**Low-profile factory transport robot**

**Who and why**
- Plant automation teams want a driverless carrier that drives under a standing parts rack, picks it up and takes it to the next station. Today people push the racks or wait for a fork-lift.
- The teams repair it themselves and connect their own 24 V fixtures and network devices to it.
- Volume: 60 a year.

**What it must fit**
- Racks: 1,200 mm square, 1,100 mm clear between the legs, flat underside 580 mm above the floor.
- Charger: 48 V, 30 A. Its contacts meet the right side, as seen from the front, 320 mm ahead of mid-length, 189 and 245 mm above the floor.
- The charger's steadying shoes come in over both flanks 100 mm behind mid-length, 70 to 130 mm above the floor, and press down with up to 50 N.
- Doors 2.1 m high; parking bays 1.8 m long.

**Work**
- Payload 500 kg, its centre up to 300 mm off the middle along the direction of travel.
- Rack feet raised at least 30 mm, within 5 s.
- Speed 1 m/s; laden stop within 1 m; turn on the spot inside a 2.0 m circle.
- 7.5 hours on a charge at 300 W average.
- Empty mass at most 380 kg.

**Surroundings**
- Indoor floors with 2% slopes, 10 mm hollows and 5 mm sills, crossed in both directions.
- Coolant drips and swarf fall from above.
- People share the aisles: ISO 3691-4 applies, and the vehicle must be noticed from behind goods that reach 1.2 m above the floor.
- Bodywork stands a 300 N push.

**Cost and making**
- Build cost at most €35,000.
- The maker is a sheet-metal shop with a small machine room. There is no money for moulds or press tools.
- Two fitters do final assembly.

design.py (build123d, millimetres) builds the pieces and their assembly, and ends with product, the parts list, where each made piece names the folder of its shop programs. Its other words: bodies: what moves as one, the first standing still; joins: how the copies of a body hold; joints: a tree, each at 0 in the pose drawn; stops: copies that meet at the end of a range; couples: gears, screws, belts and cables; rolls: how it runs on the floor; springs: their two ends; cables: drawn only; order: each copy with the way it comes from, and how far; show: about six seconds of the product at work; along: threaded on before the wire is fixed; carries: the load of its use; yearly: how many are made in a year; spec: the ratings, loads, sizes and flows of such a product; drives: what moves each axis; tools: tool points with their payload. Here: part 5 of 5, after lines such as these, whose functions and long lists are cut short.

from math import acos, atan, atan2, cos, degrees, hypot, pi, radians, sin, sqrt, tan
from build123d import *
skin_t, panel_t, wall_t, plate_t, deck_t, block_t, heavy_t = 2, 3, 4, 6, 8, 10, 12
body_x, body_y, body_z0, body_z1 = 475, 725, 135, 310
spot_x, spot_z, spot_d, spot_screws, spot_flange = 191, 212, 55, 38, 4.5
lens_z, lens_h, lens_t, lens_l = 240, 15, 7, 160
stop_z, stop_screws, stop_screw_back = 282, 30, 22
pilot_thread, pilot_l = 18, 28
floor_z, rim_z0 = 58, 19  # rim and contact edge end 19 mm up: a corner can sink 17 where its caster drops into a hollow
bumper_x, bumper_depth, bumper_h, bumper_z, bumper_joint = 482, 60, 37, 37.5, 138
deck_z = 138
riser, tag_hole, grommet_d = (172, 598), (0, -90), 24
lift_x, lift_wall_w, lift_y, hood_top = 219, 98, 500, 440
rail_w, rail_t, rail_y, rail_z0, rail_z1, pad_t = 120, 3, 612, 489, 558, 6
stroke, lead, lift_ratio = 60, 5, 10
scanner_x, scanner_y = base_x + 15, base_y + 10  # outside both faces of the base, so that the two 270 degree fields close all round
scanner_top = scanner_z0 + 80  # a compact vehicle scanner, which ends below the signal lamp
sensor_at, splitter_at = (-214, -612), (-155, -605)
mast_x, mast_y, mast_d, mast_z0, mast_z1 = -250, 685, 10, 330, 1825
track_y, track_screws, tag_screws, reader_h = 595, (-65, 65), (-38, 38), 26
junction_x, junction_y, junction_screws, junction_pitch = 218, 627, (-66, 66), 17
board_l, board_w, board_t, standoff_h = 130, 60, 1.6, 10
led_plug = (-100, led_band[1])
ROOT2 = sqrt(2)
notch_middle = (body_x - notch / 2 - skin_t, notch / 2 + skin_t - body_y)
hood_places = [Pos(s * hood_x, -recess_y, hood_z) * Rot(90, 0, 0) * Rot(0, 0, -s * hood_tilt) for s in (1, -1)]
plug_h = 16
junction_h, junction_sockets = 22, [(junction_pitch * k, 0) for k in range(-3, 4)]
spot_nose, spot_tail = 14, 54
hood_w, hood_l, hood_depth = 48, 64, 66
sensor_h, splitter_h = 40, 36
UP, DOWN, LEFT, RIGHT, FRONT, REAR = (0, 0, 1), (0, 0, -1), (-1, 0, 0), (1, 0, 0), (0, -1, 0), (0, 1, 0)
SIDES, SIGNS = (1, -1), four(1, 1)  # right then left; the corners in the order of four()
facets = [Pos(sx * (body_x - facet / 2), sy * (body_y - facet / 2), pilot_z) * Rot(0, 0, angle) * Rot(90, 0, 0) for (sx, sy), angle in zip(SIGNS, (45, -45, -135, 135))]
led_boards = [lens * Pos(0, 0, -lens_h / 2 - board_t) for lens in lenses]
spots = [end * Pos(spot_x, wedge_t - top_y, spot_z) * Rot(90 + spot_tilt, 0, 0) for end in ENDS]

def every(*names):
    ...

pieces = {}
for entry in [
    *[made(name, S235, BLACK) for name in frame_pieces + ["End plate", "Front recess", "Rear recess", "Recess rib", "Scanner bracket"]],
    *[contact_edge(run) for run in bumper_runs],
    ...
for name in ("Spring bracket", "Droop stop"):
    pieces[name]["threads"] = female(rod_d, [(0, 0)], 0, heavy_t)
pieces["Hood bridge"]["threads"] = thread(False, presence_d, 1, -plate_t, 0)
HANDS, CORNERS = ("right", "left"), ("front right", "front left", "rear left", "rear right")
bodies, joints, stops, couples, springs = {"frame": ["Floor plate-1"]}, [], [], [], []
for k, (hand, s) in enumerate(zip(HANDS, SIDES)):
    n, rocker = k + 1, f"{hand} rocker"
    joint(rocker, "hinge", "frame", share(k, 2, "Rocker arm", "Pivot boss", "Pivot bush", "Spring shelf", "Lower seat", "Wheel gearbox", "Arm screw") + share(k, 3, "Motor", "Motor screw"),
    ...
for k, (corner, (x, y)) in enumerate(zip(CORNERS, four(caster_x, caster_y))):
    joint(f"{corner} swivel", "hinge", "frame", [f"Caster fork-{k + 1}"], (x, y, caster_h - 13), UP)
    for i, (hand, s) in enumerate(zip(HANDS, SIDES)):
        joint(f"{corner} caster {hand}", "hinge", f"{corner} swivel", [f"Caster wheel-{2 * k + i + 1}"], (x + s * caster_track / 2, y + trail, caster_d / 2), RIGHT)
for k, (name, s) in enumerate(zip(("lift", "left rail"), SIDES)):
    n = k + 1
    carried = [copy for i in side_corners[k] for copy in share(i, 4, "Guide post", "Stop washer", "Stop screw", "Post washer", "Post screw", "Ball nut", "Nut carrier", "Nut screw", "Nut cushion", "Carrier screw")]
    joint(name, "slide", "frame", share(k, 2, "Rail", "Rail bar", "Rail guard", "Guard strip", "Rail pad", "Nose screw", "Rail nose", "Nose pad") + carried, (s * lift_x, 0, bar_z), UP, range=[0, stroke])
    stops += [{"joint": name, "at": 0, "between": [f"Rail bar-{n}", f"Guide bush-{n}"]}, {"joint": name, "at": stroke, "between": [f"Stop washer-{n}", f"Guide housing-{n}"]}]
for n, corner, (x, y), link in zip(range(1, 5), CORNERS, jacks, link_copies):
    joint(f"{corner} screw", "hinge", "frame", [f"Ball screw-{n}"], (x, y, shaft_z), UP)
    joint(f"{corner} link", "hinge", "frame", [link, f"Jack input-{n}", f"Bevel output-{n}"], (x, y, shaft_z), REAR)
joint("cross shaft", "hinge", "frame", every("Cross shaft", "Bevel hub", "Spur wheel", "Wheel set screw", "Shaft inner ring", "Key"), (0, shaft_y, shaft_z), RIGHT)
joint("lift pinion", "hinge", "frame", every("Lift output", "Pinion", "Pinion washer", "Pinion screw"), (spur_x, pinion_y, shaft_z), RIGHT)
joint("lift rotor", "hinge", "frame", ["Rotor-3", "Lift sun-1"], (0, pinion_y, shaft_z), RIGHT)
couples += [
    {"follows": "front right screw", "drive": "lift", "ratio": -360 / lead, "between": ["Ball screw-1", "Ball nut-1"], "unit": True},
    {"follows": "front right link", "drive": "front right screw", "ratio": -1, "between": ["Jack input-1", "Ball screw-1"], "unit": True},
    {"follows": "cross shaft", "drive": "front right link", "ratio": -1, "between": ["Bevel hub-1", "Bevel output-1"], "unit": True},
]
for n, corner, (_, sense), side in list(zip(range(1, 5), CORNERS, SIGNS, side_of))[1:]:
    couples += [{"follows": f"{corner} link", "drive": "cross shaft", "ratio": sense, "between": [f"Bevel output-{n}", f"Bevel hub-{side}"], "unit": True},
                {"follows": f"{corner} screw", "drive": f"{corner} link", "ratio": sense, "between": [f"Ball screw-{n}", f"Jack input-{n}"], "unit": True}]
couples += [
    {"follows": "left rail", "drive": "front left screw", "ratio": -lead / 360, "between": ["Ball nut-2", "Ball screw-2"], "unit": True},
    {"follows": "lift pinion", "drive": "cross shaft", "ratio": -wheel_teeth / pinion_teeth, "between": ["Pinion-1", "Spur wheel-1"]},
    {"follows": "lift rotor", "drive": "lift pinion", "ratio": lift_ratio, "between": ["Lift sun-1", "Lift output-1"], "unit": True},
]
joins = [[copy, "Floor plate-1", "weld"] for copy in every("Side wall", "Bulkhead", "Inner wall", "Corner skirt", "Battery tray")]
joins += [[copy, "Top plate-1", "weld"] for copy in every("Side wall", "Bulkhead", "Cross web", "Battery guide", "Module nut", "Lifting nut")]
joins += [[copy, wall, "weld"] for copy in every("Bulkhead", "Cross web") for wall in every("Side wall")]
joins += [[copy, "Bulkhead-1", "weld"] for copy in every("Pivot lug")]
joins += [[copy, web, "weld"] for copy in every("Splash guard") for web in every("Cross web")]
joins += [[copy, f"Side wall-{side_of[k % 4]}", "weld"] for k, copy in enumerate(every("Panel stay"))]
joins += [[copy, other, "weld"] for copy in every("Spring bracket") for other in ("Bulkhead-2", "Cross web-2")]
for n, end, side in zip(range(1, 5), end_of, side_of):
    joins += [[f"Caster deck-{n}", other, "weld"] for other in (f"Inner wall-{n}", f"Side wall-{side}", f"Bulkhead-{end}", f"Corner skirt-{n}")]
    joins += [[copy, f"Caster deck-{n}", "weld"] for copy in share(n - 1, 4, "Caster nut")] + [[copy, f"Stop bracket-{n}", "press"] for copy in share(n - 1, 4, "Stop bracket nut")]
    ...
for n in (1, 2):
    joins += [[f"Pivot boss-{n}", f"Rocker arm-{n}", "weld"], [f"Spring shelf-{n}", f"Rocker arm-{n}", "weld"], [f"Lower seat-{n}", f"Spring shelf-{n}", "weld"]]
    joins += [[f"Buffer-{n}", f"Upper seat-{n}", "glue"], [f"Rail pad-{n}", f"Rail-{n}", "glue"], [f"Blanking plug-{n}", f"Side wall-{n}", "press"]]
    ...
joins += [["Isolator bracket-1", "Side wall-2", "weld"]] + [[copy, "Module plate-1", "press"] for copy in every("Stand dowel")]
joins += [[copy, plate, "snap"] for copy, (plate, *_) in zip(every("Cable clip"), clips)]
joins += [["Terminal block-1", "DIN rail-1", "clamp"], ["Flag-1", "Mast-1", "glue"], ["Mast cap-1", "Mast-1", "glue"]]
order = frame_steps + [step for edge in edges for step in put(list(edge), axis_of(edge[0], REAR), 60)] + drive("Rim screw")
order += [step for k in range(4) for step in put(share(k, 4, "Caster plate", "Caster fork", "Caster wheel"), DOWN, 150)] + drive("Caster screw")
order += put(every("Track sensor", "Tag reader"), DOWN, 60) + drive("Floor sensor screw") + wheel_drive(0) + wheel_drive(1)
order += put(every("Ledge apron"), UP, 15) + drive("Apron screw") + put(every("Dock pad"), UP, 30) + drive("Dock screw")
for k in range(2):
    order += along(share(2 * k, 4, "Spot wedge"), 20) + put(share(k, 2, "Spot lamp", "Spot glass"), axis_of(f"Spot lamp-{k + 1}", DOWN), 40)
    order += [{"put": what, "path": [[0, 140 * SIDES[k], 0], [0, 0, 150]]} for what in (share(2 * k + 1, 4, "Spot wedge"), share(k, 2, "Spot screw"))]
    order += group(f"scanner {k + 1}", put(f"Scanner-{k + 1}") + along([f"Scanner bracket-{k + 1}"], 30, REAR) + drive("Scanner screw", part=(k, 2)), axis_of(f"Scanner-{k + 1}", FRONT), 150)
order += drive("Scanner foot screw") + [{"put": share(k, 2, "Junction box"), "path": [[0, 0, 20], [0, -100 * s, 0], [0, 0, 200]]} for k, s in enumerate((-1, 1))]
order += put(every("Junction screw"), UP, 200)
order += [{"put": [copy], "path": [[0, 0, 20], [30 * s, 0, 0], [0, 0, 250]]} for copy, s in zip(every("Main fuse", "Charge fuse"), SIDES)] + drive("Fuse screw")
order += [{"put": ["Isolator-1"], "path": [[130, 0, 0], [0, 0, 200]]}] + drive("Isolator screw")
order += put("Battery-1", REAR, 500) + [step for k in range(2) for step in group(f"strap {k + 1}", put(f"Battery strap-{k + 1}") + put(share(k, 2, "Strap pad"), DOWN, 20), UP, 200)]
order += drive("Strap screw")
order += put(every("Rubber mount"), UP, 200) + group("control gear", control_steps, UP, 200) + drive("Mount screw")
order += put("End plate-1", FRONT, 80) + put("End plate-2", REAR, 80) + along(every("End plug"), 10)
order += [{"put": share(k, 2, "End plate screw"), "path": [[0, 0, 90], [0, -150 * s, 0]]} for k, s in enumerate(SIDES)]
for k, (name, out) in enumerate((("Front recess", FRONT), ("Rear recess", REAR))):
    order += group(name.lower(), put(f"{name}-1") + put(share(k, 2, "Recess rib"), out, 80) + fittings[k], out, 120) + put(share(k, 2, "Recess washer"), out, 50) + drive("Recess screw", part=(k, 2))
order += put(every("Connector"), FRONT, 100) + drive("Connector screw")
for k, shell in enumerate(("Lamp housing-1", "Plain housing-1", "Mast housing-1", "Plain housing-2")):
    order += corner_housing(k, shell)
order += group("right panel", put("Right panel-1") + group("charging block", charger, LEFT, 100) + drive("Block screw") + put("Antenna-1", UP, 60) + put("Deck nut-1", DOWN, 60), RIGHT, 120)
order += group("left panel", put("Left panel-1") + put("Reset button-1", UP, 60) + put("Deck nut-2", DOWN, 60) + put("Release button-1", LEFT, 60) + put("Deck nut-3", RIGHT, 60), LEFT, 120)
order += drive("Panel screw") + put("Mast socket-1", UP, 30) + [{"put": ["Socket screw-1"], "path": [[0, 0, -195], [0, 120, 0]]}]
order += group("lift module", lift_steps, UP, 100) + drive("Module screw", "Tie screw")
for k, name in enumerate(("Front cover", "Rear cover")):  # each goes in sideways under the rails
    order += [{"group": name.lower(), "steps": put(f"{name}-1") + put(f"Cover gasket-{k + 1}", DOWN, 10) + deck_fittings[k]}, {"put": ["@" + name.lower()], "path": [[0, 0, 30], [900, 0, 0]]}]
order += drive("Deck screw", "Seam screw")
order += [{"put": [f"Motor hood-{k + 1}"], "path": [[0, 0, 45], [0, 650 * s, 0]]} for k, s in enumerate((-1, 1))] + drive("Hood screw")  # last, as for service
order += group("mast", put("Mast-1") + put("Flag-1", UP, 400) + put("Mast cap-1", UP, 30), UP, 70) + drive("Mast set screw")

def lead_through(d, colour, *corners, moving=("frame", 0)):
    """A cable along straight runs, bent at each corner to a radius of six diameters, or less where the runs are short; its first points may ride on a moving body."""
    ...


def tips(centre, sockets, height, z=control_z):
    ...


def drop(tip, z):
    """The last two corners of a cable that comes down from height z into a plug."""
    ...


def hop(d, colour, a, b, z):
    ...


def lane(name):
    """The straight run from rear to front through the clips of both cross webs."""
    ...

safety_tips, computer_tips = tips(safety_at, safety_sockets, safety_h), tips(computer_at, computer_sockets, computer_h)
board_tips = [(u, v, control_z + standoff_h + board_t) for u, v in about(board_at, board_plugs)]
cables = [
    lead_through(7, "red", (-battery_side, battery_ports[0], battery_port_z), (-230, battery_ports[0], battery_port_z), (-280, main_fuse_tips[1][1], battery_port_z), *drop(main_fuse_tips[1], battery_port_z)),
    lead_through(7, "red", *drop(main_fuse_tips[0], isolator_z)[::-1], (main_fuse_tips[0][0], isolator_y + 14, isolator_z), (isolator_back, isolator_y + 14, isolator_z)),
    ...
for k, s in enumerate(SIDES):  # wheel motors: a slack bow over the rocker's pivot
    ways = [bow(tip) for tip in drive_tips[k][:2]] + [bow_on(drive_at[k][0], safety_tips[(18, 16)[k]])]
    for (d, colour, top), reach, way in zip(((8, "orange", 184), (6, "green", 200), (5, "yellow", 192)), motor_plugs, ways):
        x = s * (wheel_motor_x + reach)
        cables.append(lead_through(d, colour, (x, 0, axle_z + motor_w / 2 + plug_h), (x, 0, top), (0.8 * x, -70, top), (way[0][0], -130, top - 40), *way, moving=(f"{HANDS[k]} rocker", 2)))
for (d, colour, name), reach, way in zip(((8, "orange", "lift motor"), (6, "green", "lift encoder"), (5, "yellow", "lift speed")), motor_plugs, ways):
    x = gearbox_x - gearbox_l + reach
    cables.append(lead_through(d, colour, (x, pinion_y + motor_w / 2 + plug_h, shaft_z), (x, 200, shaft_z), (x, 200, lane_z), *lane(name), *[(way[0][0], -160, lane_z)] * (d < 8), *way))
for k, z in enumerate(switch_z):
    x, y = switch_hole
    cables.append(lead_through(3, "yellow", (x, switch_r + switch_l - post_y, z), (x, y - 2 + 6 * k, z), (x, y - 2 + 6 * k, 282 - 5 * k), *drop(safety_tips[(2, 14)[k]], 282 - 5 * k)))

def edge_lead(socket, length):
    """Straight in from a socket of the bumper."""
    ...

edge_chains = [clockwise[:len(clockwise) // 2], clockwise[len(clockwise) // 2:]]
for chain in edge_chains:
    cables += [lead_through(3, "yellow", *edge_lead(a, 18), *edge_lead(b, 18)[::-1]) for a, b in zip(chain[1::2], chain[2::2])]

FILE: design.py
for k, (sx, sy) in enumerate(SIGNS):  # each corner's own wiring, and its two trunks
    at = lambda x, y, z: (sx * x, sy * y, z)
    ports = [at(u, v, z) for u, v, z in tips((junction_x, junction_y), junction_sockets, junction_h, deck_z)]
    button = (notch_middle[0] - 48 / ROOT2, -notch_middle[1] - 48 / ROOT2)
    cables += [lead_through(5, "yellow", at(*button, stop_z), at(button[0] - button[1] + junction_y, junction_y, stop_z), *drop(ports[3], stop_z)),
               lead_through(4, "grey", *[(led_boards[k] * Pos(led_plug[0], led_plug[1] + v, board_t + 3)).position for v in (0, 45)], *drop(ports[4], lens_z)),
               lead_through(3, "grey", *[(facets[k] * Pos(0, rise, -pilot_l - back)).position for rise, back in ((0, 0), (0, 12), (50, 12))], at(350, 690, 208), *drop(ports[6], 205))]
    if k % 2 == 0:
        cables += [lead_through(5, "yellow", at(scanner_x, scanner_y, scanner_top + plug_h), at(scanner_x, scanner_y, 230), at(340, junction_y - 8, 230), *drop(ports[5], 225)),
                   lead_through(4, "grey", (spots[k // 2] * Pos(0, 0, -spot_tail)).position, *drop(ports[2], spot_z + 9))]
    else:
        x, y = riser
        cables += [lead_through(4, "grey", at(82 + plug_h, track_y, floor_z - wall_t - 16), at(x - 4, y, floor_z - wall_t - 16), at(x - 4, y, 212), *drop(ports[2], 212)),
                   lead_through(4, "yellow", *edge_lead(edge_chains[k // 2][0], 35), at(x + 4, y + 35, bumper_z), at(x + 4, y, bumper_z), at(x + 4, y, 222), *drop(ports[5], 222))]
    for i, (colour, kind, tip) in enumerate((("yellow", "safety", safety_tips[(13, 9, 11, 12)[k]]), ("grey", "lamps", board_tips[2 + k]))):
        z, x, low = 252 + 10 * i, 156 + 10 * i, 178 + 16 * i
        way = [] if sy < 0 else [at(x, 480, z), at(x, 400, low), at(x, 180, low), *lane(f"{HANDS[sx < 0]} {kind}"), at(x, -190, low + 10), at(x, -400, low + 10), at(x - 10, -450, z + 12)]
        cables.append(lead_through(7, colour, *drop(ports[i], z)[::-1], *way, *drop(tip, z + 12 * (k > 1))))
splitter_out = [(splitter_at[0] + 22 + plug_h, splitter_at[1] + v, body_z1 + 26) for v in (9, -9)]
glands = [tuple((place * Pos(0, -hood_l / 2 - plug_h, hood_depth - 16)).position) for place in hood_places]
cables += [
    hop(4, "light grey", (sensor_at[0] + 8, sensor_at[1] + 6, body_z1 + sensor_h + 8), (splitter_at[0] + 5, splitter_at[1], body_z1 + splitter_h + 4), 380),
    lead_through(6, "dark green", splitter_out[0], (-70, -606, 338), (-18, -690, 316), (4, -724, 262), (-6, -724, 170), (50, -716, 170), (20, -695, 200), glands[0]),
    lead_through(6, "dark green", splitter_out[1], (-80, -622, 334), (-28, -694, 312), (-4, -724, 258), (8, -720, 176), (-8, -674, 166), (-16, -695, 200), glands[1]),
]

product = {
    "name": "Low-profile factory transport robot",
    "yearly": 60,
    "pieces": pieces,
    "bodies": bodies,
    "joins": joins,
    "joints": joints,
    "stops": stops,
    "couples": couples,
    "springs": springs,
    "rolls": {"along": list(FRONT), "wheels": [[f"{hand} wheel", f"Tyre-{k + 1}"] for k, hand in enumerate(HANDS)]
              + [[f"{corner} caster {hand}", f"Caster wheel-{2 * k + i + 1}"] for k, corner in enumerate(CORNERS) for i, hand in enumerate(HANDS)]},
    # Wheels: 1.27 Nm x 30 x 0.9. Lift: the motor could give 16 kN; its drive's current limit holds it to the peak that gears and stops are sized for.
    "drives": [*[{"joint": f"{hand} wheel", "by": [f"Motor-{k + 1}", f"Rotor-{k + 1}"], "rated": 34, "peak": 70, "speed": 573, "brake": True} for k, hand in enumerate(HANDS)],
               {"joint": "lift", "by": ["Motor-3", "Rotor-3"], "rated": 7000, "peak": 12000, "speed": 15, "brake": True}],
    "tools": [{"on": f"Rail pad-{k + 1}", "at": [s * lift_x, 0, rail_z1 + pad_t], "payload_kg": 250} for k, s in enumerate(SIDES)],  # 500 kg on the two rails
    "carries": [{"on": every("Rail pad"), "newtons": 4905}],
    "cables": cables,
    "order": order,
    "show": [{"move": {"roll": 700}, "seconds": 1.6}, {"light": True, "seconds": 0.4}, {"move": {"lift": stroke}, "seconds": 1.6}, {"move": {"roll": 1400}, "seconds": 1.6},
             {"move": {"lift": 0}, "seconds": 1.4}],
    "spec": {"size": [2 * bumper_x, None, mast_z1 + 6], "grams": 300000, "volts": 48, "watts": 300, "run_hours": 7.5},
}
